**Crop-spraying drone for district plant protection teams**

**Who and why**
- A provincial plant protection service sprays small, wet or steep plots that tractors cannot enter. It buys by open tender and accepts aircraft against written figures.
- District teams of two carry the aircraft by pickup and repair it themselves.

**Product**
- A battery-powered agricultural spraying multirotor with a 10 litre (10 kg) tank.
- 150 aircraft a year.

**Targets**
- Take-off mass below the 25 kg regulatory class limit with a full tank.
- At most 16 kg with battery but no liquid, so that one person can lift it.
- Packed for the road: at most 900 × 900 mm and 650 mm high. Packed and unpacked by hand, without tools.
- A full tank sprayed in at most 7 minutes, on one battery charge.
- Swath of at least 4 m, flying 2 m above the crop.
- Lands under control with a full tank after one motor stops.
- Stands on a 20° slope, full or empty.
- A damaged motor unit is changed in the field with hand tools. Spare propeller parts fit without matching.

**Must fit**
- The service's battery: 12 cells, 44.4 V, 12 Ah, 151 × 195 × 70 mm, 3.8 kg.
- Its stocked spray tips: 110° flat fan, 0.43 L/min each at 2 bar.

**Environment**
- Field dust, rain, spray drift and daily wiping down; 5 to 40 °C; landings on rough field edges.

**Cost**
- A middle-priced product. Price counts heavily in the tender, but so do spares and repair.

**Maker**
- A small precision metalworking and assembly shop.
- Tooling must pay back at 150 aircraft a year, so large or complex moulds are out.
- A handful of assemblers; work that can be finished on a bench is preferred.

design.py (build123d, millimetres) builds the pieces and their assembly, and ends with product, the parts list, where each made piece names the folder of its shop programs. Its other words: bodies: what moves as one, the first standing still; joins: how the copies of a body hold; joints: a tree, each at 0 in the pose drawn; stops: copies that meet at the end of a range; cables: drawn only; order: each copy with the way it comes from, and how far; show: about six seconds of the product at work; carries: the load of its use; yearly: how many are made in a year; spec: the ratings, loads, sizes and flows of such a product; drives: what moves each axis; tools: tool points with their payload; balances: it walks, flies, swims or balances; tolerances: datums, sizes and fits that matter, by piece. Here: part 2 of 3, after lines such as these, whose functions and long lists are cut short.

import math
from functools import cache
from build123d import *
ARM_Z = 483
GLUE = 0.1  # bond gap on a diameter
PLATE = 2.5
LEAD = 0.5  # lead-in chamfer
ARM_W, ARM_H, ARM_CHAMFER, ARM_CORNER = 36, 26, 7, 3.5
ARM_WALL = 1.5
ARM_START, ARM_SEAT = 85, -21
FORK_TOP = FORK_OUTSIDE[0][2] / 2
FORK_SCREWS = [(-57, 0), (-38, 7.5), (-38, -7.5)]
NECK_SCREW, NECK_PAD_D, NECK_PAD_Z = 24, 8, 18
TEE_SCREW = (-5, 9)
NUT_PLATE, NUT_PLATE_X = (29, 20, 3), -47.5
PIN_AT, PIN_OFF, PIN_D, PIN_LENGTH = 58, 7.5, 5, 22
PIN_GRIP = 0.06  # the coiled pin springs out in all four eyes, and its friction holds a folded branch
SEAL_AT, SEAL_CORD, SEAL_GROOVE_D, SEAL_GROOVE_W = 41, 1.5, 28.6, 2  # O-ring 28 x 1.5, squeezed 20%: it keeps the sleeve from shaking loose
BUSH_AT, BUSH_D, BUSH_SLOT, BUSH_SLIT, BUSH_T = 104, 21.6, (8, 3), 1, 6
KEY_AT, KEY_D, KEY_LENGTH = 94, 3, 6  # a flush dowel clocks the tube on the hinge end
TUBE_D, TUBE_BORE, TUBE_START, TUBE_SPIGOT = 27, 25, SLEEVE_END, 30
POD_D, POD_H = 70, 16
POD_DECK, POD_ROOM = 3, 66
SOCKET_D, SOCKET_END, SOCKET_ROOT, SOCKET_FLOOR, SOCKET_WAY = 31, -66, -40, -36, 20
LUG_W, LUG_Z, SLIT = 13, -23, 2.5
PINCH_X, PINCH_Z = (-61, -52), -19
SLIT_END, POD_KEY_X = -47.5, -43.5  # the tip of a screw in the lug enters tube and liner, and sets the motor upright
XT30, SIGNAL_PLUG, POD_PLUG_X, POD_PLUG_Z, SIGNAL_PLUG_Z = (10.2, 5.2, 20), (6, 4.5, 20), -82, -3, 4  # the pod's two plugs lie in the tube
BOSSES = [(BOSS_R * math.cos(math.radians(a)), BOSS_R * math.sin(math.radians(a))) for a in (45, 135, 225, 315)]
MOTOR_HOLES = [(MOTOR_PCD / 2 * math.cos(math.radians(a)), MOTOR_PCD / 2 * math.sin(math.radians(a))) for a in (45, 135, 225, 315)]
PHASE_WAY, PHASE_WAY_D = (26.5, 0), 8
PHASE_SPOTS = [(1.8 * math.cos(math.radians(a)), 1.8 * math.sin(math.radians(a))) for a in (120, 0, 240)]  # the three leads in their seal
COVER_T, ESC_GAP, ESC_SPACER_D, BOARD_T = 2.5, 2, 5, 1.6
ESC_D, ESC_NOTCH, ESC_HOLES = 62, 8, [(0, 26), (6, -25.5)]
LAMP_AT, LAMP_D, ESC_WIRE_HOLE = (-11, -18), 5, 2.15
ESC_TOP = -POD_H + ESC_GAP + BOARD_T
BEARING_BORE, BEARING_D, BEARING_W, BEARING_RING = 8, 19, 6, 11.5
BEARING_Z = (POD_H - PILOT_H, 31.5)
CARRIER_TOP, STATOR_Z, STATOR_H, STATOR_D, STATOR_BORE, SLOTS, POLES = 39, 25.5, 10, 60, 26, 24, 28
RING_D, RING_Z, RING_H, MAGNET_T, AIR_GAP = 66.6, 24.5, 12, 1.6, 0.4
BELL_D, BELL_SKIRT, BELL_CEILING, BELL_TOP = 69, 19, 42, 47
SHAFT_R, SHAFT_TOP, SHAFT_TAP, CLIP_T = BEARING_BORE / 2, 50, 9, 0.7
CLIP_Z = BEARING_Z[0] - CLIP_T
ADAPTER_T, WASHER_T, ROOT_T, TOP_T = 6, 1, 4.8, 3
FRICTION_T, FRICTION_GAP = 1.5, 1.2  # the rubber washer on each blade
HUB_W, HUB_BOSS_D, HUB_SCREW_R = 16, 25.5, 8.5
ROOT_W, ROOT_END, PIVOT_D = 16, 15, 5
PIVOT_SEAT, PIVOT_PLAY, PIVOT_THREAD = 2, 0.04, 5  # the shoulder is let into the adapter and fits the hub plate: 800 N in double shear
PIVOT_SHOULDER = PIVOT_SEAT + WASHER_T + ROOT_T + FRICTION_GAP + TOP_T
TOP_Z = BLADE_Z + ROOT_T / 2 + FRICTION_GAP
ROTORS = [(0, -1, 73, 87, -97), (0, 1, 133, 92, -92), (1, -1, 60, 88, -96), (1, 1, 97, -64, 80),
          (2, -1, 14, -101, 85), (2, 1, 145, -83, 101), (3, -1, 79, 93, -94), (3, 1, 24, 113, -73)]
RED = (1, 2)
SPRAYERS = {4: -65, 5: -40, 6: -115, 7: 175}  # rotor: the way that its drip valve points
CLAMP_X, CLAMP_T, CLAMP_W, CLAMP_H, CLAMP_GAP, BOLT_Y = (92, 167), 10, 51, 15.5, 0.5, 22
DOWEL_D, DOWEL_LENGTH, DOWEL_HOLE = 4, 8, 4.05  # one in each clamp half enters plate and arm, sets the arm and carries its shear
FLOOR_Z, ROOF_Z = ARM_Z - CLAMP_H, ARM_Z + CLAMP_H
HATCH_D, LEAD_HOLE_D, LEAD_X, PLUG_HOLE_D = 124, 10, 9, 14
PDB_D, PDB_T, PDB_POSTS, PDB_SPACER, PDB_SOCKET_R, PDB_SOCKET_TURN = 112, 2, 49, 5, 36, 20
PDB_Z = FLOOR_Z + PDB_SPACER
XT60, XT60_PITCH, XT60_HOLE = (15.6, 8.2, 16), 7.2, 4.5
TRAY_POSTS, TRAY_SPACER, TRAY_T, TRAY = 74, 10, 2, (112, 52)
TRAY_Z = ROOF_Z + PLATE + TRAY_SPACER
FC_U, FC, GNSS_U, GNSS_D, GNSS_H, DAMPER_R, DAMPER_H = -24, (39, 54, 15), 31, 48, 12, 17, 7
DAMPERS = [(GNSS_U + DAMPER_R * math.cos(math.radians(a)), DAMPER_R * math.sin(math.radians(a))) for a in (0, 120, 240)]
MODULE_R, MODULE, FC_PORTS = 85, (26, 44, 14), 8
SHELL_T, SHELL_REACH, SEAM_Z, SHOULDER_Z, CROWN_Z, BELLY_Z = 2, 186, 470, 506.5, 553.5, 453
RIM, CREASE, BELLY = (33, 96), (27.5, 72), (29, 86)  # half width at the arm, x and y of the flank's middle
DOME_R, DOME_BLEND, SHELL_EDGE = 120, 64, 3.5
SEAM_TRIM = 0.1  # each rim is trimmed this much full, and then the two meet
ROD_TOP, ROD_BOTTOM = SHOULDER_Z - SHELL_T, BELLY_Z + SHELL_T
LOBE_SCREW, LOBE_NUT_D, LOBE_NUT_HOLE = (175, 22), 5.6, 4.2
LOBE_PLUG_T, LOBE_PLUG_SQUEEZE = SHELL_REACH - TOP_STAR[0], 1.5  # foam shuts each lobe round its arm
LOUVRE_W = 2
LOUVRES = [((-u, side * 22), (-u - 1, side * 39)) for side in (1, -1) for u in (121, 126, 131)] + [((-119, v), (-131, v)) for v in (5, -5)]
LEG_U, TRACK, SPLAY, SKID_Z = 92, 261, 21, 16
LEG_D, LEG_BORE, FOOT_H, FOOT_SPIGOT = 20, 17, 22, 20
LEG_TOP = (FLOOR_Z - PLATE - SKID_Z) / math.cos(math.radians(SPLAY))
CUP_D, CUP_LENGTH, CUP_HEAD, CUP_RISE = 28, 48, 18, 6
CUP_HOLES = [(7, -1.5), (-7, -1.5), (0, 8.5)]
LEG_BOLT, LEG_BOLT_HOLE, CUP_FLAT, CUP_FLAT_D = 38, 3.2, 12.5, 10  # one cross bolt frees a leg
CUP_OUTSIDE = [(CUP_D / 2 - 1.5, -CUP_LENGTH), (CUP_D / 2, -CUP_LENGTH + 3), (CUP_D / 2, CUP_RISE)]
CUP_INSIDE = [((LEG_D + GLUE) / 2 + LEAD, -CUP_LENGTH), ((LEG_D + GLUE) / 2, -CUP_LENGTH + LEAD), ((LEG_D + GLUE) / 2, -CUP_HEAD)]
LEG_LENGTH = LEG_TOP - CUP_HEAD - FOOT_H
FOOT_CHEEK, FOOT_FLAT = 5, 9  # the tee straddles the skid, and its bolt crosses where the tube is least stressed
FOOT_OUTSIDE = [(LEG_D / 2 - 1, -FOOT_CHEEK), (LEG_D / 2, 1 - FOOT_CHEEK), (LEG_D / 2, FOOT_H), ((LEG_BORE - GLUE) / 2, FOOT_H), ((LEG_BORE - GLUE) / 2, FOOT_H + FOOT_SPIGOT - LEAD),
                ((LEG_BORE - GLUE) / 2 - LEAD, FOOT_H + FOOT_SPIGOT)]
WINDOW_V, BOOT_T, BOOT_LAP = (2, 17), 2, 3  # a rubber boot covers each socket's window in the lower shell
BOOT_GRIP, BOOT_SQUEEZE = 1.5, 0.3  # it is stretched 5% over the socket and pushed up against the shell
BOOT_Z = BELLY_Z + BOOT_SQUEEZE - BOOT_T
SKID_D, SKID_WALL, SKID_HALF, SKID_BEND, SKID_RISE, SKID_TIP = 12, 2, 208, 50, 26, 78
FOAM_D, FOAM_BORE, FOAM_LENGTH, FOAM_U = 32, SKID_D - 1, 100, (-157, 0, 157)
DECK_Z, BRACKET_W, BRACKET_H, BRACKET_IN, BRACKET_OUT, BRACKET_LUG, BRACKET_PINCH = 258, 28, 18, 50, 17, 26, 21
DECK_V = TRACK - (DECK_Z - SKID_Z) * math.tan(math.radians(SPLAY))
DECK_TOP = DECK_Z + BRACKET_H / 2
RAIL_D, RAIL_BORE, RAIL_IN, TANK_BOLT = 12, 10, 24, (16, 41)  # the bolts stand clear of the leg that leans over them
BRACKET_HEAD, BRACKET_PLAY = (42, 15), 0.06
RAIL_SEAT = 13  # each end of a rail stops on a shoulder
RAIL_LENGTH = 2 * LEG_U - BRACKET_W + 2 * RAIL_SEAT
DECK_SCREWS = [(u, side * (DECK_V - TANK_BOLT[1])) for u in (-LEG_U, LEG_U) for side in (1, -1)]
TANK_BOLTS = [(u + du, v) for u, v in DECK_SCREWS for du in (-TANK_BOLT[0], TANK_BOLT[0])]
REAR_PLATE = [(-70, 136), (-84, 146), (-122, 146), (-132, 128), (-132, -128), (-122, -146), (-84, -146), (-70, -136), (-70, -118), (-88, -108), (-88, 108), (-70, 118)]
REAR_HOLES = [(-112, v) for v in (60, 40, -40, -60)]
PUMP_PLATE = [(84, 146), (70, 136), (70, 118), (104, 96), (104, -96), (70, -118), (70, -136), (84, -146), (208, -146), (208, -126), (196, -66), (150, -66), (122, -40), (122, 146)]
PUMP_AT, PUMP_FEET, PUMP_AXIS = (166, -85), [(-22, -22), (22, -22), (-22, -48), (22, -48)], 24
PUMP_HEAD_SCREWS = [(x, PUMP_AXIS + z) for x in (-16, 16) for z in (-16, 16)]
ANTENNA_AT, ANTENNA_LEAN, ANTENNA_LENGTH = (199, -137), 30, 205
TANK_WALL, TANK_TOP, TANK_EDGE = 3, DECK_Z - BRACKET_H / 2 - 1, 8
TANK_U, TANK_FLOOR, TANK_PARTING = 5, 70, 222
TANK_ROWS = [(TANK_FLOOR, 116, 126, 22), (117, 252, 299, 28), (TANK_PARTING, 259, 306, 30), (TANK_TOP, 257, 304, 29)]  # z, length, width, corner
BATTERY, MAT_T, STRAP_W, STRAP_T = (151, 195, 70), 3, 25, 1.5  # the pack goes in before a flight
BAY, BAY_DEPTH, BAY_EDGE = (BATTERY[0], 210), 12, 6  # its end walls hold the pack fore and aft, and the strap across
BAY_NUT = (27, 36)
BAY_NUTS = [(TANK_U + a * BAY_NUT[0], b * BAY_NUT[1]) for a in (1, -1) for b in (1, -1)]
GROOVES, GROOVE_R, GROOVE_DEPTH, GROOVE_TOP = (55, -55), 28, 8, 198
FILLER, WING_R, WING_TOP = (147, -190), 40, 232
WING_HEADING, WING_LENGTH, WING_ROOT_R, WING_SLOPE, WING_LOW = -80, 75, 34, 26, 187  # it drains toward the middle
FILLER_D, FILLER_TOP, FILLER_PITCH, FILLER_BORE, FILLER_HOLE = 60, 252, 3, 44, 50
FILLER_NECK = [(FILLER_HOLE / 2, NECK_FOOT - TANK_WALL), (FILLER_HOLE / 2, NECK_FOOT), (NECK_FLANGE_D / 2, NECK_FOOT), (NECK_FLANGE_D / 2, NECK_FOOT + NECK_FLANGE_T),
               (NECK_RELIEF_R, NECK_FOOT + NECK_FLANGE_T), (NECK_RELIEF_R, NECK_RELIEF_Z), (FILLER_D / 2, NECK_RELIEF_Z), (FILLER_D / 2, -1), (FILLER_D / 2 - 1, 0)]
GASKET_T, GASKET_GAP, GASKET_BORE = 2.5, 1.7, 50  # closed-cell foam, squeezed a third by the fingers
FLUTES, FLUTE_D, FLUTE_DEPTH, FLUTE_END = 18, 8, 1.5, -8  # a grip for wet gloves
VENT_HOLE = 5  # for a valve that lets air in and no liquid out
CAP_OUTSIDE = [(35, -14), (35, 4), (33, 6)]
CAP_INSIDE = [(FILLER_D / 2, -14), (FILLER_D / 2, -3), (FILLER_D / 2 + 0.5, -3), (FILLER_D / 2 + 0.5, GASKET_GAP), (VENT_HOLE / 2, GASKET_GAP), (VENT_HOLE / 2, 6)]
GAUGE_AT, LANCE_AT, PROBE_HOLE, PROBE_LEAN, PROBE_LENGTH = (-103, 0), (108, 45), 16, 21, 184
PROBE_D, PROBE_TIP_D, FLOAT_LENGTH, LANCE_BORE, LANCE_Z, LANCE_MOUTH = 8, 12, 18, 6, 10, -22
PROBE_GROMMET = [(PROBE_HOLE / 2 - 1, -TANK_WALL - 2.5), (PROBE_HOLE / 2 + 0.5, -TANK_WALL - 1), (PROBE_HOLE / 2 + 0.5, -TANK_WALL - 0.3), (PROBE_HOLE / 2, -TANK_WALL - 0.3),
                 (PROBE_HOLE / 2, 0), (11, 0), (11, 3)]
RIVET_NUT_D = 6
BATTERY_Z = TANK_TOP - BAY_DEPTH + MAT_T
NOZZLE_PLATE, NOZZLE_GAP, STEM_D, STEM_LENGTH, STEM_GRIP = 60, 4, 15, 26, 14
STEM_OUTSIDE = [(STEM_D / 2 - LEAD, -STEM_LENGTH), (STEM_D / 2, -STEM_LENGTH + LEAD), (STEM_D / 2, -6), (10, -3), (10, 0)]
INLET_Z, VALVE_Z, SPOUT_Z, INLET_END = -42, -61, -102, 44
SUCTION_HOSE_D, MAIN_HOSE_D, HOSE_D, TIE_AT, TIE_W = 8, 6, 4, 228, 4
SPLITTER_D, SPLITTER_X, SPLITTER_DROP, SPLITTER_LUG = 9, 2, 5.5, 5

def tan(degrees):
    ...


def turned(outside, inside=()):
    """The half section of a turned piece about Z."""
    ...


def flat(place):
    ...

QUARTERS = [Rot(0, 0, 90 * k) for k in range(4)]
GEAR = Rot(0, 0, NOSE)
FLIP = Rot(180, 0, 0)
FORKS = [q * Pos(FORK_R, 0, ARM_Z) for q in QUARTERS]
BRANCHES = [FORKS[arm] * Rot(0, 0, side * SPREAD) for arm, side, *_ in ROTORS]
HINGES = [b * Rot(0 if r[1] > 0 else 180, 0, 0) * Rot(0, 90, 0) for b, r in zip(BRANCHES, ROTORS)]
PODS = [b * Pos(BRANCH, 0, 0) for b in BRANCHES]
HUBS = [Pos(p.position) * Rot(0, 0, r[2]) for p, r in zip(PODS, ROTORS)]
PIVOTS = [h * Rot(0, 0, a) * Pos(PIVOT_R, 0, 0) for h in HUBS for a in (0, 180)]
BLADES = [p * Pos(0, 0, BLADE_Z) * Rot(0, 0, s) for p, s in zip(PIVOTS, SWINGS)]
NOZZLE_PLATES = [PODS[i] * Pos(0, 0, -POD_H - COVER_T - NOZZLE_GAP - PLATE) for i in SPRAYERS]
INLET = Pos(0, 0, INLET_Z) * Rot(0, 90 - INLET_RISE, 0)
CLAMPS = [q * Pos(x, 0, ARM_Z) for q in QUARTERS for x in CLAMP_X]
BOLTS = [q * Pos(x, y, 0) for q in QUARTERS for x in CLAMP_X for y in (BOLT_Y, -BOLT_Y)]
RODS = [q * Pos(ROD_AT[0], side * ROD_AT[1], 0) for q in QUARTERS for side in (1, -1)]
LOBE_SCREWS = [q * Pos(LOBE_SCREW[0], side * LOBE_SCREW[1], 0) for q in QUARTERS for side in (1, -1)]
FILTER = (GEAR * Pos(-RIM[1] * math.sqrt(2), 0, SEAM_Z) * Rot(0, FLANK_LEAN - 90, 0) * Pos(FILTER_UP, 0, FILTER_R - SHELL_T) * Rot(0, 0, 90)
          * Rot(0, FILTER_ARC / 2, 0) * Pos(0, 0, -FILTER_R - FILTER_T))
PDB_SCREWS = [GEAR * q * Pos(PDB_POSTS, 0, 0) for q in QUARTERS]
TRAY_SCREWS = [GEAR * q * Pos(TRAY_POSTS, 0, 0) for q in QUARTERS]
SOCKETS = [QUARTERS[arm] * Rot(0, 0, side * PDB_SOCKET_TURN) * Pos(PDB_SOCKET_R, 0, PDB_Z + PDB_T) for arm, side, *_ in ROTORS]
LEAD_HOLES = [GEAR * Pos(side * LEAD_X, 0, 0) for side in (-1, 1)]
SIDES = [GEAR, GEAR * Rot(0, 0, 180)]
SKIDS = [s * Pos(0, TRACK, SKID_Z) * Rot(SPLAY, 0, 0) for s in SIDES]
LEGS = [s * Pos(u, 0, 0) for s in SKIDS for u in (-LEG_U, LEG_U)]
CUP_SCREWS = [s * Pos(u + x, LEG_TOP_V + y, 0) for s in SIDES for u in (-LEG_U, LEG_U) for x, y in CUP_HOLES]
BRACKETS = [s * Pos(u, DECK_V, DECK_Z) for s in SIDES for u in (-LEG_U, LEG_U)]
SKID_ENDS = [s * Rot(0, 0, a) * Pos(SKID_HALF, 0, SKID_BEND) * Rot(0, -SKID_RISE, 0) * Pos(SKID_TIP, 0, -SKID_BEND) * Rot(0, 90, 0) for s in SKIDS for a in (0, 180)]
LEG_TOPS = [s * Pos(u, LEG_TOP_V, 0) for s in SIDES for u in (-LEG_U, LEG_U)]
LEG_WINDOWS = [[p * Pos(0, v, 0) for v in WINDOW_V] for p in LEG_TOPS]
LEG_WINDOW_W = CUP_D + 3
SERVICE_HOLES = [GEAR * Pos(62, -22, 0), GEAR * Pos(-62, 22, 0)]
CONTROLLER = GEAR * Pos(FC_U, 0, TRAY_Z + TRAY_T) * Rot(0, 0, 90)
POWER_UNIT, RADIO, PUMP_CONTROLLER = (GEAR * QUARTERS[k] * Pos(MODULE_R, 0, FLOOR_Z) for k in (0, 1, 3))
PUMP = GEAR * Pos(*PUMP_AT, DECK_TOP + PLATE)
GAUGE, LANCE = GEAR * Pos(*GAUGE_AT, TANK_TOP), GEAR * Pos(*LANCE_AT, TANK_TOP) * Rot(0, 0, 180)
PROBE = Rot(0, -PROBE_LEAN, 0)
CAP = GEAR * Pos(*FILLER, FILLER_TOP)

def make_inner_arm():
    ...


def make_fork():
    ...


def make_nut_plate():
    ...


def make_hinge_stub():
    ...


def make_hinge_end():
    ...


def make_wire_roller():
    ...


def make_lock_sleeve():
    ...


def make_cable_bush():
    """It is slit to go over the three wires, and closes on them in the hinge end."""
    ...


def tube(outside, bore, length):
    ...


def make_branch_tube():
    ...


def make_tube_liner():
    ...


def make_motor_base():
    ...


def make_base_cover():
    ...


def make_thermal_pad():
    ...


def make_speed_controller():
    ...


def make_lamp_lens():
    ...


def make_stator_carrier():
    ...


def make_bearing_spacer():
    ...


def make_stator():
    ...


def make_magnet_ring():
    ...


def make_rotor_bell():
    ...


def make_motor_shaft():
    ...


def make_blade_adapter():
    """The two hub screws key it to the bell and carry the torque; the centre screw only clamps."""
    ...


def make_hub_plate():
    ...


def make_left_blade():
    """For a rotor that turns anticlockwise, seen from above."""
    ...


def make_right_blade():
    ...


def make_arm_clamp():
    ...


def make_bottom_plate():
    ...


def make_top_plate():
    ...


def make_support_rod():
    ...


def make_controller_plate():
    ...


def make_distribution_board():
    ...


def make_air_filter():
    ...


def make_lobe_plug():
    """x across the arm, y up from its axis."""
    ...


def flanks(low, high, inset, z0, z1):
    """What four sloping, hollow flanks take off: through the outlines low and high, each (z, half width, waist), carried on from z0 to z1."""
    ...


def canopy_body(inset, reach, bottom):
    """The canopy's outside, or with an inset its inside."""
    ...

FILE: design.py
def make_canopy():
    with BuildPart() as canopy:
        add(canopy_body(0, SHELL_REACH, SEAM_Z))
        add(canopy_body(SHELL_T, SHELL_REACH + 1, SEAM_Z - 1), mode=Mode.SUBTRACT)
        with BuildSketch(Plane(GEAR * Pos(0, 0, SEAM_Z))):
            for a, b in LOUVRES:
                SlotCenterPoint(((a[0] + b[0]) / 2, (a[1] + b[1]) / 2), a, LOUVRE_W)
        extrude(amount=SHOULDER_Z - SEAM_Z, mode=Mode.SUBTRACT)
        with Locations(*[(*flat(p), SHOULDER_Z) for p in RODS + LOBE_SCREWS]):
            Hole(1.7, 4)
    return canopy.part


def belly_body(inset, reach, top):
    with BuildPart() as body:
        with Locations((0, 0, BELLY_Z + inset)):
            Box(2 * reach, 2 * reach, top - BELLY_Z - inset, align=(Align.CENTER, Align.CENTER, Align.MIN))
        add(flanks((BELLY_Z, *BELLY), (SEAM_Z, *RIM), inset, BELLY_Z - 1, top + 1), mode=Mode.SUBTRACT)
        fillet([e for e in body.edges(Select.NEW) if e.bounding_box().max.Z < BELLY_Z + SHELL_T + 1], SHELL_EDGE - inset)
    return body.part


def make_lower_shell():
    with BuildPart() as shell:
        add(belly_body(0, SHELL_REACH, SEAM_Z - 2 * SEAM_TRIM))
        add(belly_body(SHELL_T, SHELL_REACH + 1, SEAM_Z + 1), mode=Mode.SUBTRACT)
        with BuildSketch(Plane.XY.offset(BELLY_Z)):
            for a, b in LEG_WINDOWS:
                SlotCenterPoint((a.position + b.position) / 2, a.position, LEG_WINDOW_W)
            with Locations(*map(flat, RODS)):
                Circle(1.7)
            with Locations(*map(flat, LEAD_HOLES), *map(flat, SERVICE_HOLES)):
                Circle(PLUG_HOLE_D / 2)
        extrude(amount=SHELL_T + 1, mode=Mode.SUBTRACT)
    return shell.part


def make_leg_boot():
    socket_v = (FLOOR_Z - PLATE - BOOT_Z - BOOT_T / 2) * tan(SPLAY)
    with BuildPart() as boot:
        with BuildSketch():
            SlotCenterPoint((0, sum(WINDOW_V) / 2), (0, WINDOW_V[1]), LEG_WINDOW_W + 2 * BOOT_LAP)
            with Locations((0, socket_v)):
                SlotOverall(CUP_D / math.cos(math.radians(SPLAY)) - BOOT_GRIP, CUP_D - BOOT_GRIP, rotation=90, mode=Mode.SUBTRACT)
        extrude(amount=BOOT_T)
    return boot.part


# ---- Undercarriage
def make_leg_socket():
    with BuildPart() as cup:
        revolve(turned(CUP_OUTSIDE, CUP_INSIDE), Axis.Z)
        seat = Plane(Rot(-SPLAY, 0, 0))
        split(bisect_by=seat, keep=Keep.BOTTOM)
        with Locations(seat), Locations(*CUP_HOLES):
            Hole(2, 10)
        with Locations(*[Pos(side * CUP_FLAT, 0, -LEG_BOLT) * Rot(0, side * 90, 0) for side in (1, -1)]):
            Cylinder(CUP_FLAT_D / 2, 2, align=(Align.CENTER, Align.CENTER, Align.MIN), mode=Mode.SUBTRACT)
            Hole(LEG_BOLT_HOLE / 2, CUP_FLAT)
    return cup.part


def make_leg():
    with BuildPart() as leg:
        Cylinder(LEG_D / 2, LEG_LENGTH, align=(Align.CENTER, Align.CENTER, Align.MIN))
        chamfer(leg.edges().filter_by(GeomType.CIRCLE), LEAD)
        Hole(LEG_BORE / 2)
        with Locations(Pos(0, 0, LEG_TOP - FOOT_H - LEG_BOLT) * Rot(0, 90, 0)):
            Hole(LEG_BOLT_HOLE / 2)
    return leg.part


def make_skid_tee():
    with BuildPart() as tee:
        revolve(turned(FOOT_OUTSIDE), Axis.Z)
        Cylinder(SKID_D / 2, LEG_D, rotation=(0, 90, 0), mode=Mode.SUBTRACT)
        Box(LEG_D, SKID_D, FOOT_CHEEK, align=(Align.CENTER, Align.CENTER, Align.MAX), mode=Mode.SUBTRACT)
        with Locations(*[(0, side * (FOOT_FLAT + 1)) for side in (1, -1)]):
            Box(LEG_D, 2, 2 * FOOT_CHEEK, mode=Mode.SUBTRACT)
        with Locations(Rot(90, 0, 0)):
            Hole(LEG_BOLT_HOLE / 2)
    return tee.part


def make_skid():
    with BuildPart() as skid:
        with BuildLine(Plane.XZ) as path:
            Line((-SKID_HALF, 0), (SKID_HALF, 0))
            for side in (1, -1):
                bend = JernArc((side * SKID_HALF, 0), (side, 0), SKID_BEND, side * SKID_RISE)
                Line(bend @ 1, bend @ 1 + (bend % 1) * SKID_TIP)
        line = path.wire()
        with BuildSketch(Plane(line @ 0, z_dir=line % 0)):
            Circle(SKID_D / 2)
            Circle(SKID_D / 2 - SKID_WALL, mode=Mode.SUBTRACT)
        sweep(path=line)
        with Locations(*[Pos(u, 0, 0) * Rot(90, 0, 0) for u in (LEG_U, -LEG_U)]):
            Hole(LEG_BOLT_HOLE / 2)
    return skid.part


def make_skid_sleeve():
    return tube(FOAM_D, FOAM_BORE, FOAM_LENGTH)


def make_skid_plug():
    with BuildPart() as plug:
        bore = SKID_D / 2 - SKID_WALL + 0.25
        revolve(turned([(bore - LEAD, -10), (bore, -9), (bore, 0), (SKID_D / 2, 0), (SKID_D / 2, 2), (SKID_D / 2 - 2, 4)]), Axis.Z)
    return plug.part


def bracket_outline():
    with BuildSketch() as outline:
        with Locations((0, -BRACKET_IN)):
            Rectangle(BRACKET_W, BRACKET_IN + BRACKET_OUT, align=(Align.CENTER, Align.MIN))
            Rectangle(*BRACKET_HEAD, align=(Align.CENTER, Align.MIN))
        fillet(outline.vertices().group_by(Axis.Y)[-1], 4)
        fillet([v for v in outline.vertices() if v.Y < -RAIL_IN], 3.2)
        Rectangle(LUG_W, BRACKET_LUG, align=(Align.CENTER, Align.MIN))
        fillet([v for v in outline.vertices() if abs(v.Y - BRACKET_OUT) < 0.1 and abs(v.X) < LUG_W / 2 + 0.1], 3.2)
    return outline.sketch


def make_leg_clamp():
    with BuildPart() as clamp:
        extrude(bracket_outline(), BRACKET_H / 2, both=True)
        with Locations(Rot(SPLAY, 0, 0)):
            Hole((LEG_D + BRACKET_PLAY) / 2)
        with Locations(*[Pos(side * BRACKET_W / 2, -RAIL_IN, 0) * Rot(0, side * 90, 0) for side in (1, -1)]):
            CounterBoreHole(RAIL_BORE / 2, (RAIL_D + GLUE) / 2, RAIL_SEAT, BRACKET_W / 2)
        with Locations(*[(side * TANK_BOLT[0], -TANK_BOLT[1]) for side in (1, -1)]):
            Hole(2.25)
        with Locations((0, -TANK_BOLT[1], BRACKET_H / 2)):
            Hole(2, 10)
        Box(SLIT, 2 * BRACKET_LUG, 2 * BRACKET_H, align=(Align.CENTER, Align.MIN, Align.CENTER), mode=Mode.SUBTRACT)
        for side, radius in ((1, 1.7), (-1, 1.5)):
            with Locations(Pos(side * LUG_W / 2, BRACKET_PINCH + 1, 0) * Rot(0, 90, 0)):
                Hole(radius, LUG_W / 2)
    return clamp.part


def make_side_rail():
    return tube(RAIL_D, RAIL_BORE, RAIL_LENGTH)


def cross_plate(corners):
    with BuildSketch() as plate:
        Polygon(*corners, align=None)
        fillet(plate.vertices(), 4)
        with Locations(*TANK_BOLTS, *DECK_SCREWS):
            Circle(2.25, mode=Mode.SUBTRACT)
    return plate.sketch


def make_rear_plate():
    with BuildPart() as plate:
        extrude(cross_plate(REAR_PLATE), PLATE, dir=(0, 0, 1))
        with Locations(*REAR_HOLES):
            Hole(2.25)
    return plate.part


def make_pump_plate():
    with BuildPart() as plate:
        extrude(cross_plate(PUMP_PLATE), PLATE, dir=(0, 0, 1))
        with Locations(PUMP_AT), Locations(*PUMP_FEET):
            Hole(1.7)
        with Locations(ANTENNA_AT):
            Hole(2.25)
    return plate.part


# ---- Tank
def rounded(z, u, length, width, corner):
    with BuildSketch(Plane.XY.offset(z)) as section:
        with Locations((u, 0)):
            RectangleRounded(length, width, corner)
    return section.sketch


def wing_section(z, less):
    """The lobe under the filler: two circles and their tangents."""
    lean = (WING_ROOT_R - WING_R) / WING_LENGTH
    (x0, y0), (x1, y1) = ((x + (r - less) * lean, (r - less) * math.sqrt(1 - lean ** 2)) for x, r in ((-WING_LENGTH, WING_ROOT_R), (0, WING_R)))
    with BuildSketch(Plane(Pos(*FILLER, z) * Rot(0, 0, WING_HEADING))) as section:
        with BuildLine():
            Line((x0, y0), (x1, y1))
            ThreePointArc((x1, y1), (WING_R - less, 0), (x1, -y1))
            Line((x1, -y1), (x0, -y0))
            ThreePointArc((x0, -y0), (less - WING_LENGTH - WING_ROOT_R, 0), (x0, y0))
        make_face()
    return section.sketch


def tank_body(inset):
    """The tank's outside, or with an inset the room inside it."""
    rows = [list(row) for row in TANK_ROWS]
    rows[0][0], rows[1][0], rows[-1][0] = rows[0][0] + inset, rows[1][0] + inset / 2, rows[-1][0] - inset
    rows[0][1:3] = [size + 1.4 * inset for size in rows[0][1:3]]
    with BuildPart() as body:
        loft([rounded(z, TANK_U, length - 2 * inset, width - 2 * inset, corner - inset) for z, length, width, corner in rows], ruled=True)
        fillet([e for e in body.edges() if e.bounding_box().size.Z < 0.1 and abs(e.center().Z - TANK_PARTING) > 1], TANK_EDGE - inset)
        with BuildPart() as wing:
            loft([wing_section(z, draft + inset) for z, draft in ((90, 3), (TANK_PARTING, 0), (WING_TOP - inset, 0.3))], ruled=True)
            split(bisect_by=Plane(Pos(*FILLER, WING_LOW) * Rot(0, 0, WING_HEADING) * Rot(0, -WING_SLOPE, 0)).offset(inset))
            faces = wing.faces().sort_by(Axis.Z)
            fillet(faces[0].edges() + faces[-1].edges(), TANK_EDGE - 1 - inset)
        if inset:
            fillet(body.edges(Select.NEW), inset)
        with BuildPart(mode=Mode.SUBTRACT) as bay:
            loft([rounded(z, TANK_U, BAY[0] + 2 * (inset + grow), BAY[1] + 2 * (inset + grow), 12 + inset) for z, grow in ((TANK_TOP - BAY_DEPTH - inset, 0), (TANK_TOP + 1, 4))])
            fillet(bay.edges().group_by(Axis.Z)[0], 3 + inset)
        fillet(body.edges(Select.NEW), BAY_EDGE - inset)
        with BuildPart(mode=Mode.SUBTRACT), Locations(*[Pos(TANK_U - TANK_ROWS[2][1] / 2 + GROOVE_DEPTH - GROOVE_R, v, GROOVE_TOP) * Rot(0, -3, 0) for v in GROOVES]):
            Cylinder(GROOVE_R + inset, GROOVE_TOP - TANK_FLOOR, rotation=(0, 0, 180), align=(Align.CENTER, Align.CENTER, Align.MAX))
            Sphere(GROOVE_R + inset, rotation=(0, 0, 180))
        fillet(body.edges(Select.NEW), TANK_EDGE - 1 - inset)
    return body.part


def make_tank():
    with BuildPart() as tank:
        add(tank_body(0))
        add(tank_body(TANK_WALL), mode=Mode.SUBTRACT)
        with Locations((*FILLER, WING_TOP)):
            Hole(FILLER_HOLE / 2, 2 * TANK_WALL)
        with Locations(*[(u, v, TANK_TOP) for u, v in TANK_BOLTS], *[(u, v, TANK_TOP - BAY_DEPTH) for u, v in BAY_NUTS]):
            Hole(RIVET_NUT_D / 2, 2 * TANK_WALL)
        with Locations((*GAUGE_AT, TANK_TOP), (*LANCE_AT, TANK_TOP)):
            Hole(PROBE_HOLE / 2, 2 * TANK_WALL)
    return tank.part


def make_filler_neck():
    with BuildPart() as neck:
        revolve(turned(FILLER_NECK), Axis.Z)
        Hole(FILLER_BORE / 2)
    return neck.part


def make_filler_cap():
    with BuildPart() as cap:
        revolve(turned(CAP_OUTSIDE, CAP_INSIDE), Axis.Z)
        with BuildSketch(Plane.XY.offset(FLUTE_END)):
            with PolarLocations(CAP_OUTSIDE[0][0] - FLUTE_DEPTH + FLUTE_D / 2, FLUTES):
                Circle(FLUTE_D / 2)
        extrude(amount=CAP_OUTSIDE[-1][1] - FLUTE_END, mode=Mode.SUBTRACT)
    return cap.part


def make_filler_gasket():
    return tube(FILLER_D + 1.6, GASKET_BORE, GASKET_T)


def make_battery_mat():
    with BuildPart() as mat:
        with BuildSketch():
            RectangleRounded(BATTERY[0] - 2 * MAT_T, BATTERY[1], 10)
            with GridLocations(BAY_NUT[0], 96, 5, 2):
                SlotOverall(70, 10, rotation=90, mode=Mode.SUBTRACT)
        extrude(amount=MAT_T)
    return mat.part


# ---- Nozzle mount
def make_nozzle_plate():
    with BuildPart() as plate:
        with BuildSketch():
            RectangleRounded(NOZZLE_PLATE, NOZZLE_PLATE, 3)
        extrude(amount=PLATE)
        with Locations(*BOSSES):
            Hole(1.7)
        with Locations(LAMP_AT):
            Hole(LAMP_D / 2 + 1.5)
        with Locations((0, 0, PLATE)):
            CounterSinkHole(1.7, 3.4, PLATE, 90)
    return plate.part


def make_nozzle_stem():
    with BuildPart() as stem:
        revolve(turned(STEM_OUTSIDE), Axis.Z)
        Hole(1.5, 10)
    return stem.part


# ---- Bought parts
BELOW, ABOVE = (Align.CENTER, Align.CENTER, Align.MAX), (Align.CENTER, Align.CENTER, Align.MIN)


@cache
def screw(kind, d, length):
    """Button head, cap and countersunk socket screws."""
    r = d / 2
    head = {"button": [(r, 0), (0.95 * d, 0), (0.95 * d, 0.08 * d), (0.8 * d, 0.32 * d), (0.42 * d, 0.55 * d)],
            "cap": [(r, 0), (0.75 * d + 0.5, 0), (0.75 * d + 0.5, 0.9 * d), (0.75 * d + 0.25, d)],
            "countersunk": [(r, -0.62 * d), (1.12 * d, 0)]}[kind]
    with BuildPart() as part:
        revolve(turned([(0.39 * d, -length), (r, 0.12 * d - length), *head]), Axis.Z)
        with BuildSketch(Plane.XY.offset(head[-1][1])):
            RegularPolygon(d / 3, 6, major_radius=False)
        extrude(amount=-0.36 * d, mode=Mode.SUBTRACT)
    return part.part


def make_pivot_screw():
    end, r = -PIVOT_SHOULDER - PIVOT_THREAD, (PIVOT_D - PIVOT_PLAY) / 2
    with BuildPart() as part:
        revolve(turned([(1.6, end), (2, end + 0.4), (2, -PIVOT_SHOULDER), (r, -PIVOT_SHOULDER), (r, 0), (4.5, 0), (4.5, 1.8), (4, 2.3)]), Axis.Z)
        with BuildSketch(Plane.XY.offset(2.3)):
            RegularPolygon(1.5, 6, major_radius=False)
        extrude(amount=-1.8, mode=Mode.SUBTRACT)
    return part.part


def make_lock_nut():
    with BuildPart() as nut:
        with BuildSketch():
            RegularPolygon(2.75, 6, major_radius=False)
        extrude(amount=2.4)
        Cylinder(2.6, 4, align=ABOVE)
        Hole(1.5)
    return nut.part


def make_e_clip():
    with BuildPart() as clip:
        with BuildSketch():
            Circle(6)
            Circle(3, mode=Mode.SUBTRACT)
            Rectangle(6, 5.3, align=(Align.MIN, Align.CENTER), mode=Mode.SUBTRACT)
        extrude(amount=CLIP_T)
    return clip.part


def make_lead_grommet():
    with BuildPart() as grommet:
        revolve(turned([(PHASE_WAY_D / 2 + 0.2, -2 - POD_DECK), (PHASE_WAY_D / 2 + 0.2, 0), (PHASE_WAY_D / 2 + 0.8, 0), (PHASE_WAY_D / 2 + 0.8, 0.8)]), Axis.Z)
        with Locations(*PHASE_SPOTS):
            Hole(1)
    return grommet.part


def wall_grommet(hole, wall):
    waist, flange = hole / 2 + 0.1, hole / 2 + 1.2
    with BuildPart() as grommet:
        revolve(turned([(waist, -1.5), (flange, -0.6), (flange, 0), (waist, 0), (waist, wall), (flange, wall), (flange, wall + 0.6), (waist, wall + 1.5)]), Axis.Z)
        Hole(3.1)
    return grommet.part


def make_sleeve_ring():
    with BuildPart() as ring:
        Torus((SEAL_GROOVE_D + SEAL_CORD) / 2, SEAL_CORD / 2)
    return ring.part


def make_vent_valve():
    stem, top = VENT_HOLE / 2 + 0.15, CAP_OUTSIDE[-1][1]
    with BuildPart() as valve:
        revolve(turned([(1.3, -4), (stem + 0.6, GASKET_GAP - 0.8), (stem + 0.6, GASKET_GAP), (stem, GASKET_GAP), (stem, top), (4.5, top), (4.5, top + 0.8)]), Axis.Z)
        Hole(0.75)
    return valve.part


def dowel(d, length):
    with BuildPart() as pin:
        Cylinder(d / 2, length, align=ABOVE)
        chamfer(pin.edges().filter_by(GeomType.CIRCLE), d / 10)
    return pin.part


def make_hinge_pin():
    with BuildPart() as pin:
        add(dowel(PIN_D + PIN_GRIP, PIN_LENGTH))
        Hole(0.3 * PIN_D)
    return pin.part


def make_lobe_nut():
    shank, top = LOBE_NUT_HOLE / 2 + 0.04, ROD_TOP - ROOF_Z - PLATE
    with BuildPart() as nut:
        revolve(turned([(shank - 0.2, -2.3), (shank, -2), (shank, 0), (LOBE_NUT_D / 2, 0), (LOBE_NUT_D / 2, top)]), Axis.Z)
        Hole(1.5)
    return nut.part


def make_rivet_nut():
    # Setting raises a bulge under the tank's wall, which is left off
    with BuildPart() as nut:
        revolve(turned([(RIVET_NUT_D / 2 - LEAD, -14), (RIVET_NUT_D / 2, -13), (RIVET_NUT_D / 2, 0), (4.5, 0), (4.5, 1)]), Axis.Z)
        Hole(2, 12)
    return nut.part


def keyed_outline(length, width):
    """XT60 and XT30 section: two corners are cut off, so that it goes in one way only."""
    with BuildSketch() as outline:
        Rectangle(length, width)
        chamfer(outline.vertices().group_by(Axis.X)[-1], width / 3.5)
    return outline.sketch


def make_power_socket():
    with BuildPart() as socket:
        extrude(keyed_outline(*XT60[:2]), XT60[2])
        extrude(Plane.XY.offset(XT60[2]) * keyed_outline(XT60[0] - 2, XT60[1] - 2), -8, mode=Mode.SUBTRACT)
        with GridLocations(XT60_PITCH, 0, 2, 1):
            Cylinder(XT60_HOLE / 2 - 0.1, 4, align=BELOW)
    return socket.part


def make_power_plug():
    with BuildPart() as plug:
        extrude(keyed_outline(*XT60[:2]), 8)
        extrude(keyed_outline(XT60[0] - 1.94, XT60[1] - 1.94), -8)
    return plug.part


def plug_pair(width, height, length):
    """A keyed plug in its socket, along z."""
    with BuildPart() as pair:
        extrude(keyed_outline(width, height), length / 2, both=True)
    return pair.part


def make_pole_plug():
    with BuildPart() as plug:
        revolve(turned([(4, -18), (6.5, -13), (6.5, 8), (4, 18)]), Axis.Z)
    return plug.part


def module(length, width, height, ports):
    """An electronic module in its case, with plain sockets at both ends of its length."""
    with BuildPart() as case:
        with BuildSketch():
            RectangleRounded(length, width, 3)
        extrude(amount=height)
        chamfer(case.edges().group_by(Axis.Z)[-1], 1)
        with Locations((0, 0, height / 2)), GridLocations(length, (width - 8) / ports, 2, ports):
            Box(6, 2.8 if ports > 3 else 8, 6, mode=Mode.SUBTRACT)
    return case.part


def make_satellite_receiver():
    with BuildPart() as puck:
        Cylinder(GNSS_D / 2, GNSS_H, align=ABOVE)
        fillet(puck.edges().group_by(Axis.Z)[-1], 5)
    return puck.part


def make_damping_pin():
    with BuildPart() as pin:
        revolve(turned([(1.5, -TRAY_T - 3), (2.7, -TRAY_T - 0.5), (2.7, -TRAY_T), (2, -TRAY_T), (2, 0), (4, 0), (4, 1.5), (2.8, DAMPER_H / 2), (4, DAMPER_H - 1.5), (4, DAMPER_H)]), Axis.Z)
    return pin.part


def make_leg_module():
    with BuildPart() as case:
        with Locations((LEG_D / 2 + 3, 0, 0)):
            Box(12, 18, 38)
        fillet(case.edges().filter_by(Axis.X), 3)
        Hole(LEG_D / 2)
    return case.part


def make_antenna():
    with BuildPart() as antenna:
        Cylinder(8, 14, align=BELOW)
        Hole(2, 8)
        with Locations(Pos(0, 0, -14) * Rot(-ANTENNA_LEAN, 0, 0)):
            Sphere(6.5)
            Cylinder(4.5, 40, align=BELOW)
        with BuildSketch(Plane(Pos(0, 0, -14) * Rot(-ANTENNA_LEAN, 0, 0)).offset(-35)):
            SlotOverall(24, 12)
        extrude(amount=35 - ANTENNA_LENGTH)
    return antenna.part


def make_battery():
    with BuildPart() as pack:
        Box(*BATTERY, align=ABOVE)
        fillet(pack.edges().filter_by(Axis.Z), 10)
        fillet(pack.edges().group_by(Axis.Z)[-1], 5)
    return pack.part


def make_battery_strap():
    """Hook-and-loop webbing over the pack and round both rails."""
    rail, top = DECK_V - RAIL_IN, BATTERY_Z + BATTERY[2]
    with BuildSketch(mode=Mode.PRIVATE) as held:
        with Locations((rail, DECK_Z), (-rail, DECK_Z)):
            Circle(RAIL_D / 2)
    with BuildPart() as strap:
        with BuildSketch(Plane.YZ):
            with BuildLine():
                shoulder = (BATTERY[1] / 2 - 1.5, top + STRAP_T / 2)
                reach = RAIL_D / 2 + STRAP_T / 2
                touch = (rail + reach * 0.7, DECK_Z + reach * 0.72)
                Polyline((-touch[0], touch[1]), (-shoulder[0], shoulder[1]), shoulder, touch)
            trace(line_width=STRAP_T)
            with Locations((rail, DECK_Z), (-rail, DECK_Z)):
                Circle(RAIL_D / 2 + STRAP_T)
            with Locations(shoulder, (-shoulder[0], shoulder[1])):
                Circle(STRAP_T / 2 - 0.01)
            add(held.sketch, mode=Mode.SUBTRACT)
        extrude(amount=STRAP_W / 2, both=True)
    return strap.part

def cable_tie(big, small):
    """Drawn tight round two round things that lie side by side along x."""
    apart = (big + small) / 2
    lean = (big - small) / 2 / apart
    loops = []
    for grow in (1, 0):
        with BuildSketch() as loop:
            Circle(big / 2 + grow)
            with Locations((apart, 0)):
                Circle(small / 2 + grow)
            upper = [(x + (d / 2 + grow) * lean, (d / 2 + grow) * math.sqrt(1 - lean ** 2)) for x, d in ((apart, small), (0, big))]
            Polygon(*upper, *[(x, -y) for x, y in reversed(upper)], align=None)
        loops.append(loop.sketch)
    with BuildPart() as tie:
        extrude(loops[0], TIE_W / 2, both=True)
        with Locations(Rot(0, 0, 115) * Pos(big / 2 + 2.5, 0, 0)):
            Box(4.5, 5, TIE_W + 1.5)
        extrude(loops[1], TIE_W, both=True, mode=Mode.SUBTRACT)
    return tie.part


def hose_tee(body, stem_hose, reach):
    """Push-in tee: the stem points to -z, the run lies along x."""
    with BuildPart() as tee:
        Cylinder(body / 2, reach + 4, align=BELOW)
        Cylinder(body / 2 - 0.5, 2 * reach, rotation=(0, 90, 0))
        Cylinder(stem_hose / 2, reach + 4, align=BELOW, mode=Mode.SUBTRACT)
        Cylinder(HOSE_D / 2 + 0.1, 2 * reach, rotation=(0, 90, 0), mode=Mode.SUBTRACT)
    return tee.part


def make_fork_tee():
    with BuildPart() as tee:
        add(hose_tee(SPLITTER_D, HOSE_D, 13))
        with BuildSketch(Plane.XZ.offset(-SPLITTER_DROP)):
            with Locations((TEE_SCREW[1], TEE_SCREW[0] - SPLITTER_X)):
                Circle(3.5)
                Rectangle(7, 4.5, align=(Align.CENTER, Align.MIN))
                Circle(1.6, mode=Mode.SUBTRACT)
        extrude(amount=SPLITTER_LUG)
    return tee.part


def probe(head, tip_length):
    """A push-in grommet with a leaning stem that ends in a float or a strainer."""
    with BuildPart() as body:
        revolve(turned([*PROBE_GROMMET, *head]), Axis.Z)
        with Locations(PROBE):
            Cylinder(PROBE_D / 2, PROBE_LENGTH, align=BELOW)
            with Locations((0, 0, -PROBE_LENGTH)):
                Cylinder(PROBE_TIP_D / 2, tip_length, align=ABOVE)
    return body.part


def make_level_gauge():
    return probe([(10, 4), (5, 6)], FLOAT_LENGTH)


def make_suction_lance():
    """Its head is a push-in elbow for 8 mm hose, which points to -x."""
    with BuildPart() as lance:
        add(probe([(7.5, 3), (7.5, LANCE_Z + 7.5)], PROBE_TIP_D))
        with Locations(Pos(0, 0, LANCE_Z) * Rot(0, -90, 0)):
            Cylinder(6.5, -LANCE_MOUTH, align=ABOVE)
            Cylinder(SUCTION_HOSE_D / 2, -LANCE_MOUTH, align=ABOVE, mode=Mode.SUBTRACT)
        with Locations(PROBE):
            Cylinder(LANCE_BORE / 2, PROBE_LENGTH, align=BELOW, mode=Mode.SUBTRACT)
        with Locations((0, 0, LANCE_Z / 2)):
            Cylinder(LANCE_BORE / 2 + 1.5, LANCE_Z + 3, mode=Mode.SUBTRACT)
    return lance.part


def make_pump_head():
    with BuildPart() as head:
        with BuildSketch(Plane.XZ):
            with Locations((0, PUMP_AXIS)):
                RectangleRounded(44, 44, 9)
        extrude(amount=-34)
        with Locations(Pos(0, 22, PUMP_AXIS) * Rot(0, 90, 0)):
            Cylinder(7.5, 68)
            Hole(4)
        with Locations(Pos(0, 0, PUMP_AXIS) * Rot(90, 0, 0)):
            Hole(9, 12)
        with Locations(*[Pos(x, 0, z) * Rot(90, 0, 0) for x, z in PUMP_HEAD_SCREWS]):
            Hole(1.5, 8)
    return head.part


def make_pump_motor():
    with BuildPart() as motor:
        with Locations(Pos(0, 0, PUMP_AXIS) * Rot(90, 0, 0)):
            Cylinder(18, 54, align=ABOVE)
        with BuildSketch(Plane.XZ):
            with Locations((0, PUMP_AXIS)):
                RectangleRounded(44, 44, 9)
            with Locations(*PUMP_HEAD_SCREWS):
                Circle(1.7, mode=Mode.SUBTRACT)
        extrude(amount=3)
        with Locations((0, -35, 0)):
            Box(52, 34, 3, align=ABOVE)
            Box(16, 34, 9, align=ABOVE)
        with Locations(*PUMP_FEET):
            Hole(1.7, 3)
        with Locations(Pos(0, -27, PUMP_AXIS) * Rot(90, 0, 0)):
            Cylinder(11, 42, mode=Mode.SUBTRACT)
            Cylinder(2.5, 54, mode=Mode.SUBTRACT)
    return motor.part


def make_pump_rotor():
    with BuildPart() as rotor:
        with Locations(Pos(0, -27, PUMP_AXIS) * Rot(90, 0, 0)):
            Cylinder(10.5, 41.8)
            Cylinder(2.47, 54)
        with Locations(Pos(1.5, 0.2, PUMP_AXIS) * Rot(-90, 0, 0)):
            Cylinder(6, 9, align=ABOVE)
        with Locations(Pos(0, 0, PUMP_AXIS) * Rot(-90, 0, 0)):
            Cylinder(2.47, 2)
    return rotor.part


def pump_connector(hose):
    with BuildPart() as connector:
        revolve(turned([(4, -8), (4, 0), (8, 0), (8, 14), (9, 14), (9, 18)], [(hose / 2 - 1, -8), (hose / 2 - 1, 4), (hose / 2, 4), (hose / 2, 18)]), Axis.Z)
    return connector.part


def make_nozzle_body():
    """Clamp-on body with a diaphragm drip valve at its side."""
    with BuildPart() as body:
        revolve(turned([(8, SPOUT_Z - 10), (8, SPOUT_Z), (13.5, SPOUT_Z), (13.5, SPOUT_Z + 6), (9, SPOUT_Z + 10), (9, -STEM_LENGTH - 2), (10.5, -STEM_LENGTH), (10.5, STEM_GRIP - STEM_LENGTH)]), Axis.Z)
        with Locations((-13, 0, STEM_GRIP / 2 - STEM_LENGTH)):
            Box(12, 10, 12)
        with Locations(Pos(0, 0, VALVE_Z) * Rot(0, 90, 0)):
            Cone(8.5, 13, 27, align=ABOVE)
            Cylinder(6.5, 21, align=BELOW)
        with BuildSketch(Plane.YZ.offset(27)):
            with Locations((0, VALVE_Z)):
                RegularPolygon(16, 8)
        extrude(amount=10)
        with Locations(Pos(37, 0, VALVE_Z) * Rot(0, 90, 0)):
            Cone(13, 9, 8, align=ABOVE)
        with Locations(INLET):
            Cylinder(7, 26, align=ABOVE)
            Cylinder(2.5, 26, align=ABOVE, mode=Mode.SUBTRACT)
        with Locations((0, 0, STEM_GRIP - STEM_LENGTH)):
            Hole(STEM_D / 2, STEM_GRIP)
        with Locations((0, 0, INLET_Z + 4)):
            Cylinder(3, INLET_Z - SPOUT_Z + 14, align=BELOW, mode=Mode.SUBTRACT)
    return body.part


def make_nozzle_inlet():
    with BuildPart() as inlet:
        revolve(turned([(7.5, 26), (7.5, 31), (6, 31), (6, INLET_END - 3), (4.5, INLET_END)], [(2.5, 26), (2.5, 31), (HOSE_D / 2, 31), (HOSE_D / 2, INLET_END)]), Axis.Z)
    return inlet.part


def make_nozzle_cap():
    with BuildPart() as cap:
        revolve(turned([(10, -17), (13.5, -13), (13.5, 0)]), Axis.Z)
        with Locations((0, 0, -9)):
            Box(40, 3, 10)
        Hole(8, 14)
        Hole(5)
    return cap.part


def make_spray_tip():
    with BuildPart() as tip:
        revolve(turned([(4, -21), (5, -19), (5, -14), (7.5, -14), (7.5, -12)], [(0.5, -21), (0.5, -18), (2.5, -15), (2.5, -12)]), Axis.Z)
        with Locations((0, 0, -21)):
            Box(12, 1.2, 2.4, mode=Mode.SUBTRACT)
    return tip.part


if __name__ == "__main__":
    inner_arm, fork, nut_plate, stub, hinge_end, pin = make_inner_arm(), make_fork(), make_nut_plate(), make_hinge_stub(), make_hinge_end(), make_hinge_pin()
    sleeve, branch_tube, base, cover, pad, esc = make_lock_sleeve(), make_branch_tube(), make_motor_base(), make_base_cover(), make_thermal_pad(), make_speed_controller()
    lens, carrier, spacer, stator, ring, bell = make_lamp_lens(), make_stator_carrier(), make_bearing_spacer(), make_stator(), make_magnet_ring(), make_rotor_bell()
    shaft, clip, adapter, hub_plate, pivot = make_motor_shaft(), make_e_clip(), make_blade_adapter(), make_hub_plate(), make_pivot_screw()
    left_blade, right_blade, washer = make_left_blade(), make_right_blade(), tube(10, 5.3, WASHER_T)
    outer_ring, inner_ring = tube(BEARING_D, BEARING_RING + 0.1, BEARING_W), tube(BEARING_RING, BEARING_BORE, BEARING_W)
    clamp, rod, nut, socket, plug, damper = make_arm_clamp(), make_support_rod(), make_lock_nut(), make_power_socket(), make_power_plug(), make_damping_pin()
    short_spacer, long_spacer, case, pole_plug = tube(6, 3.2, PDB_SPACER), tube(6, 3.2, TRAY_SPACER), module(*MODULE, 3), make_pole_plug()
    cup, leg, skid_tee, skid, foam, skid_plug = make_leg_socket(), make_leg(), make_skid_tee(), make_skid(), make_skid_sleeve(), make_skid_plug()
    bracket, rail, rivet_nut, splitter, plate_grommet = make_leg_clamp(), make_side_rail(), make_rivet_nut(), make_fork_tee(), wall_grommet(LEAD_HOLE_D, PLATE)
    nozzle_plate, stem, nozzle, inlet, green_cap, tip = make_nozzle_plate(), make_nozzle_stem(), make_nozzle_body(), make_nozzle_inlet(), make_nozzle_cap(), make_spray_tip()
    tip_seal, hose_tie, grommet, bush = tube(15, 6, 2), cable_tie(TUBE_D, HOSE_D), make_lead_grommet(), make_cable_bush()
    sleeve_ring, friction_washer, esc_spacer = make_sleeve_ring(), tube(10, 5.3, FRICTION_T), tube(ESC_SPACER_D, 2.7, ESC_GAP)
    roller, tube_key, liner, pod_plug, signal_plug = make_wire_roller(), dowel(KEY_D, KEY_LENGTH), make_tube_liner(), plug_pair(*XT30), plug_pair(*SIGNAL_PLUG)
    arm_dowel, lobe_nut, lobe_plug, shell_grommet = dowel(DOWEL_D, DOWEL_LENGTH), make_lobe_nut(), make_lobe_plug(), wall_grommet(PLUG_HOLE_D, SHELL_T)
    boot, leg_module, lead_tie, nozzle_spacer = make_leg_boot(), make_leg_module(), cable_tie(LEG_D, 2), tube(6, 3.2, NOZZLE_GAP)
    assembly = Compound(children=[
        Pos(0, 0, FLOOR_Z - PLATE) * make_bottom_plate(),  # Bottom plate-1
        *[p * Pos(0, 0, FLOOR_Z - PLATE) * plate_grommet for p in LEAD_HOLES + SERVICE_HOLES],  # Plate grommet
        Pos(0, 0, ROOF_Z) * make_top_plate(),  # Top plate-1
        *[p * turn * clamp for turn in (FLIP, Pos()) for p in CLAMPS],  # Arm clamp
        *[p * turn * Pos(0, 0, CLAMP_H + PLATE - DOWEL_LENGTH) * arm_dowel for turn in (FLIP, Pos()) for p in CLAMPS],  # Arm dowel
        *[p * Pos(0, 0, ROOF_Z + PLATE) * screw("cap", 3, 45) for p in BOLTS],  # Clamp bolt
        *[p * Pos(0, 0, FLOOR_Z - PLATE) * FLIP * nut for p in BOLTS],  # Clamp nut
        *[p * Pos(0, 0, FLOOR_Z) * rod for p in RODS],  # Support rod
        make_canopy(),  # Canopy-1
        make_lower_shell(),  # Lower shell-1
        *[p * end * screw("button", 3, 8) for end in (Pos(0, 0, SHOULDER_Z), Pos(0, 0, BELLY_Z) * FLIP) for p in RODS],  # Shell screw
        *[p * Pos(0, 0, ROOF_Z + PLATE) * lobe_nut for p in LOBE_SCREWS],  # Lobe nut
        *[p * Pos(0, 0, SHOULDER_Z) * screw("button", 3, 8) for p in LOBE_SCREWS],  # Lobe screw
        *[q * Pos(SHELL_REACH - LOBE_PLUG_T, 0, ARM_Z) * Rot(0, 90, 0) * Rot(0, 0, 90) * lobe_plug for q in QUARTERS],  # Lobe plug
        *[p * Pos(0, 0, BELLY_Z) * shell_grommet for p in LEAD_HOLES + SERVICE_HOLES],  # Shell grommet
        *[p * Pos(0, 0, BOOT_Z) * boot for p in LEG_TOPS],  # Leg boot
        FILTER * make_air_filter(),  # Air filter-1
        Pos(0, 0, PDB_Z) * make_distribution_board(),  # Distribution board-1
        *[p * Pos(0, 0, FLOOR_Z) * short_spacer for p in PDB_SCREWS],  # Board spacer
        *[p * Pos(0, 0, PDB_Z + PDB_T) * screw("button", 3, 16) for p in PDB_SCREWS],  # Board screw
        *[p * Pos(0, 0, FLOOR_Z - PLATE) * FLIP * nut for p in PDB_SCREWS],  # Board nut
        *[p * Rot(0, 0, 180) * socket for p in SOCKETS],  # Power socket
        *[p * Pos(0, 0, XT60[2]) * Rot(0, 0, 180) * plug for p in SOCKETS],  # Power plug
        POWER_UNIT * case,  # Power unit-1
        RADIO * case,  # Radio receiver-1
        PUMP_CONTROLLER * case,  # Pump controller-1
        GEAR * Pos(0, 0, TRAY_Z) * make_controller_plate(),  # Controller plate-1
        *[p * Pos(0, 0, ROOF_Z + PLATE) * long_spacer for p in TRAY_SCREWS],  # Plate spacer
        *[p * Pos(0, 0, TRAY_Z + TRAY_T) * screw("button", 3, 20) for p in TRAY_SCREWS],  # Plate screw
        *[p * Pos(0, 0, ROOF_Z) * FLIP * nut for p in TRAY_SCREWS],  # Plate nut
        CONTROLLER * module(*FC, FC_PORTS),  # Flight controller-1
        *[GEAR * Pos(u, v, TRAY_Z + TRAY_T) * damper for u, v in DAMPERS],  # Damping pin
        GEAR * Pos(GNSS_U, 0, TRAY_Z + TRAY_T + DAMPER_H) * make_satellite_receiver(),  # Satellite receiver-1
        *[q * Pos(ARM_START, 0, ARM_Z) * inner_arm for q in QUARTERS],  # Inner arm
        *[p * fork for p in FORKS],  # Fork
        *[p * Pos(NUT_PLATE_X, 0, ARM_H / 2 - ARM_WALL - NUT_PLATE[2]) * nut_plate for p in FORKS],  # Nut plate
        *[p * Pos(x, y, FORK_TOP) * screw("button", 3, 8) for p in FORKS for x, y in FORK_SCREWS],  # Fork screw
        *[p * stub for p in HINGES],  # Hinge stub
        *[p * Pos(NECK_SCREW, 0, -NECK_PAD_Z) * FLIP * screw("button", 3, 8) for p in BRANCHES],  # Stub screw
        *[p * Pos(-PIN_LENGTH / 2, PIN_OFF, PIN_AT) * Rot(0, 90, 0) * pin for p in HINGES],  # Hinge pin
        *[p * Pos(0, PIN_OFF, PIN_AT) * Rot(0, 90, 0) * roller for p in HINGES],  # Wire roller
        *[p * hinge_end for p in HINGES],  # Hinge end
        *[p * Pos(0, 0, BUSH_AT) * bush for p in HINGES],  # Cable bush
        *[p * Pos(0, 0, SEAL_AT) * sleeve_ring for p in HINGES],  # Sleeve O-ring
        *[p * sleeve for p in HINGES],  # Lock sleeve
        *[p * Pos(TUBE_START, 0, 0) * Rot(0, 90, 0) * branch_tube for p in BRANCHES],  # Branch tube
        *[p * Pos(KEY_AT, 0, -TUBE_D / 2) * tube_key for p in BRANCHES],  # Tube dowel
        *[p * Pos(SOCKET_FLOOR, 0, 0) * Rot(0, 90, 0) * liner for p in PODS],  # Tube liner
        *[p * Pos(POD_PLUG_X, 0, POD_PLUG_Z) * Rot(0, 90, 0) * Rot(0, 0, 90) * pod_plug for p in PODS],  # Pod plug
        *[p * Pos(POD_PLUG_X, 0, SIGNAL_PLUG_Z) * Rot(0, 90, 0) * Rot(0, 0, 90) * signal_plug for p in PODS],  # Signal plug
        *[p * base for i, p in enumerate(PODS) if i not in RED],  # Motor base
        *[PODS[i] * base for i in RED],  # Red motor base
        *[p * Pos(x, LUG_W / 2, PINCH_Z) * Rot(-90, 0, 0) * screw("cap", 3, 12) for p in PODS for x in PINCH_X],  # Pinch screw
        *[p * Pos(POD_KEY_X, 0, LUG_Z) * FLIP * screw("button", 3, 12) for p in PODS],  # Key screw
        *[p * Pos(0, 0, -POD_H - COVER_T) * cover for p in PODS],  # Base cover
        *[p * Pos(*LAMP_AT, -POD_H - COVER_T) * lens for p in PODS],  # Lamp lens
        *[p * Pos(0, 0, -POD_H) * pad for p in PODS],  # Thermal pad
        *[p * Pos(x, y, -POD_H) * esc_spacer for p in PODS for x, y in ESC_HOLES],  # Controller spacer
        *[p * Pos(0, 0, -POD_H + ESC_GAP) * esc for p in PODS],  # Speed controller
        *[p * Pos(x, y, ESC_TOP) * screw("button", 2.5, 6) for p in PODS for x, y in ESC_HOLES],  # Controller screw
        *[p * Pos(x, y, -POD_H - COVER_T) * FLIP * screw("button", 3, 8) for i, p in enumerate(PODS) if i not in SPRAYERS for x, y in BOSSES],  # Cover screw
        *[p * Pos(x, y, PLATE) * nozzle_spacer for p in NOZZLE_PLATES for x, y in BOSSES],  # Nozzle spacer
        *[p * Pos(x, y, 0) * FLIP * screw("button", 3, 16) for p in NOZZLE_PLATES for x, y in BOSSES],  # Nozzle plate screw
        *[p * carrier for p in PODS],  # Stator carrier
        *[p * Pos(x, y, POD_H - POD_DECK) * FLIP * screw("cap", 3, 8) for p in PODS for x, y in MOTOR_HOLES],  # Motor screw
        *[p * Pos(*PHASE_WAY, POD_H + 2) * grommet for p in PODS],  # Lead grommet
        *[p * Pos(0, 0, STATOR_Z) * stator for p in PODS],  # Stator
        *[p * Pos(0, 0, z) * outer_ring for p in PODS for z in BEARING_Z],  # Bearing outer ring
        *[p * Pos(0, 0, z) * inner_ring for p in PODS for z in BEARING_Z],  # Bearing inner ring
        *[p * Pos(0, 0, BEARING_Z[0] + BEARING_W) * spacer for p in PODS],  # Bearing spacer
        *[p * bell for p in HUBS],  # Rotor bell
        *[p * Pos(0, 0, RING_Z) * ring for p in HUBS],  # Magnet ring
        *[p * shaft for p in HUBS],  # Motor shaft
        *[p * Pos(0, 0, CLIP_Z) * clip for p in HUBS],  # Shaft clip
        *[p * adapter for p in HUBS],  # Blade adapter
        *[p * Pos(0, 0, TOP_Z) * hub_plate for p in HUBS],  # Hub plate
        *[p * Pos(0, 0, TOP_Z + TOP_T) * screw("button", 4, 20) for p in HUBS],  # Centre screw
        *[p * Pos(0, y, TOP_Z + TOP_T) * screw("button", 3, 20) for p in HUBS for y in (HUB_SCREW_R, -HUB_SCREW_R)],  # Hub screw
        *[p * Pos(0, 0, TOP_Z + TOP_T) * pivot for p in PIVOTS],  # Pivot screw
        *[p * Pos(0, 0, BELL_TOP + ADAPTER_T) * washer for p in PIVOTS],  # Blade washer
        *[p * Pos(0, 0, TOP_Z - FRICTION_T) * friction_washer for p in PIVOTS],  # Friction washer
        *[p * right_blade for k, p in enumerate(BLADES) if ROTORS[k // 2][1] < 0],  # Right blade
        *[p * left_blade for k, p in enumerate(BLADES) if ROTORS[k // 2][1] > 0],  # Left blade
        *[p * Pos(0, 0, LEG_TOP) * cup for p in LEGS],  # Leg socket
        *[p * Pos(0, 0, FLOOR_Z) * screw("button", 4, 10) for p in CUP_SCREWS],  # Socket screw
        *[p * Pos(0, 0, FOOT_H) * leg for p in LEGS],  # Leg
        *[p * Pos(-CUP_FLAT, 0, LEG_TOP - LEG_BOLT) * Rot(0, -90, 0) * screw("button", 3, 30) for p in LEGS],  # Leg bolt
        *[p * Pos(CUP_FLAT, 0, LEG_TOP - LEG_BOLT) * Rot(0, 90, 0) * nut for p in LEGS],  # Leg nut
        *[p * skid_tee for p in LEGS],  # Skid tee
        *[p * skid for p in SKIDS],  # Skid
        *[p * Pos(0, FOOT_FLAT, 0) * Rot(-90, 0, 0) * screw("button", 3, 25) for p in LEGS],  # Skid screw
        *[p * Pos(0, -FOOT_FLAT, 0) * Rot(90, 0, 0) * nut for p in LEGS],  # Skid nut
        *[p * Pos(u - FOAM_LENGTH / 2, 0, 0) * Rot(0, 90, 0) * foam for p in SKIDS for u in FOAM_U],  # Skid sleeve
        *[p * skid_plug for p in SKID_ENDS],  # Skid plug
        *[p * bracket for p in BRACKETS],  # Leg clamp
        *[p * Pos(LUG_W / 2, BRACKET_PINCH + 1, 0) * Rot(0, 90, 0) * screw("cap", 3, 12) for p in BRACKETS],  # Leg clamp screw
        *[p * Pos(-RAIL_LENGTH / 2, DECK_V - RAIL_IN, DECK_Z) * Rot(0, 90, 0) * rail for p in SIDES],  # Side rail
        GEAR * Pos(0, 0, DECK_TOP) * make_rear_plate(),  # Rear plate-1
        GEAR * Pos(0, 0, DECK_TOP) * make_pump_plate(),  # Pump plate-1
        *[GEAR * Pos(u, v, DECK_TOP + PLATE) * screw("button", 4, 10) for u, v in DECK_SCREWS],  # Deck screw
        GEAR * make_tank(),  # Tank-1
        *[GEAR * Pos(u, v, z) * rivet_nut for z, spots in ((TANK_TOP, TANK_BOLTS), (TANK_TOP - BAY_DEPTH, BAY_NUTS)) for u, v in spots],  # Rivet nut
        *[GEAR * Pos(u, v, DECK_TOP + PLATE) * screw("button", 4, 30) for u, v in TANK_BOLTS],  # Tank bolt
        CAP * make_filler_neck(),  # Filler neck-1
        CAP * make_filler_cap(),  # Filler cap-1
        CAP * Pos(0, 0, GASKET_GAP - GASKET_T) * make_filler_gasket(),  # Filler gasket-1
        CAP * make_vent_valve(),  # Vent valve-1
        LANCE * make_suction_lance(),  # Suction lance-1
        GAUGE * make_level_gauge(),  # Level gauge-1
        PUMP * make_pump_head(),  # Pump head-1
        PUMP * make_pump_motor(),  # Pump motor-1
        PUMP * make_pump_rotor(),  # Pump rotor-1
        *[PUMP * Pos(x, -3, z) * Rot(90, 0, 0) * screw("button", 3, 10) for x, z in PUMP_HEAD_SCREWS],  # Pump head screw
        PUMP * Pos(-34, 22, PUMP_AXIS) * Rot(0, -90, 0) * pump_connector(SUCTION_HOSE_D),  # Suction connector-1
        PUMP * Pos(34, 22, PUMP_AXIS) * Rot(0, 90, 0) * pump_connector(MAIN_HOSE_D),  # Pressure connector-1
        *[PUMP * Pos(x, y, 3) * screw("button", 3, 10) for x, y in PUMP_FEET],  # Pump screw
        *[PUMP * Pos(x, y, -PLATE) * FLIP * nut for x, y in PUMP_FEET],  # Pump nut
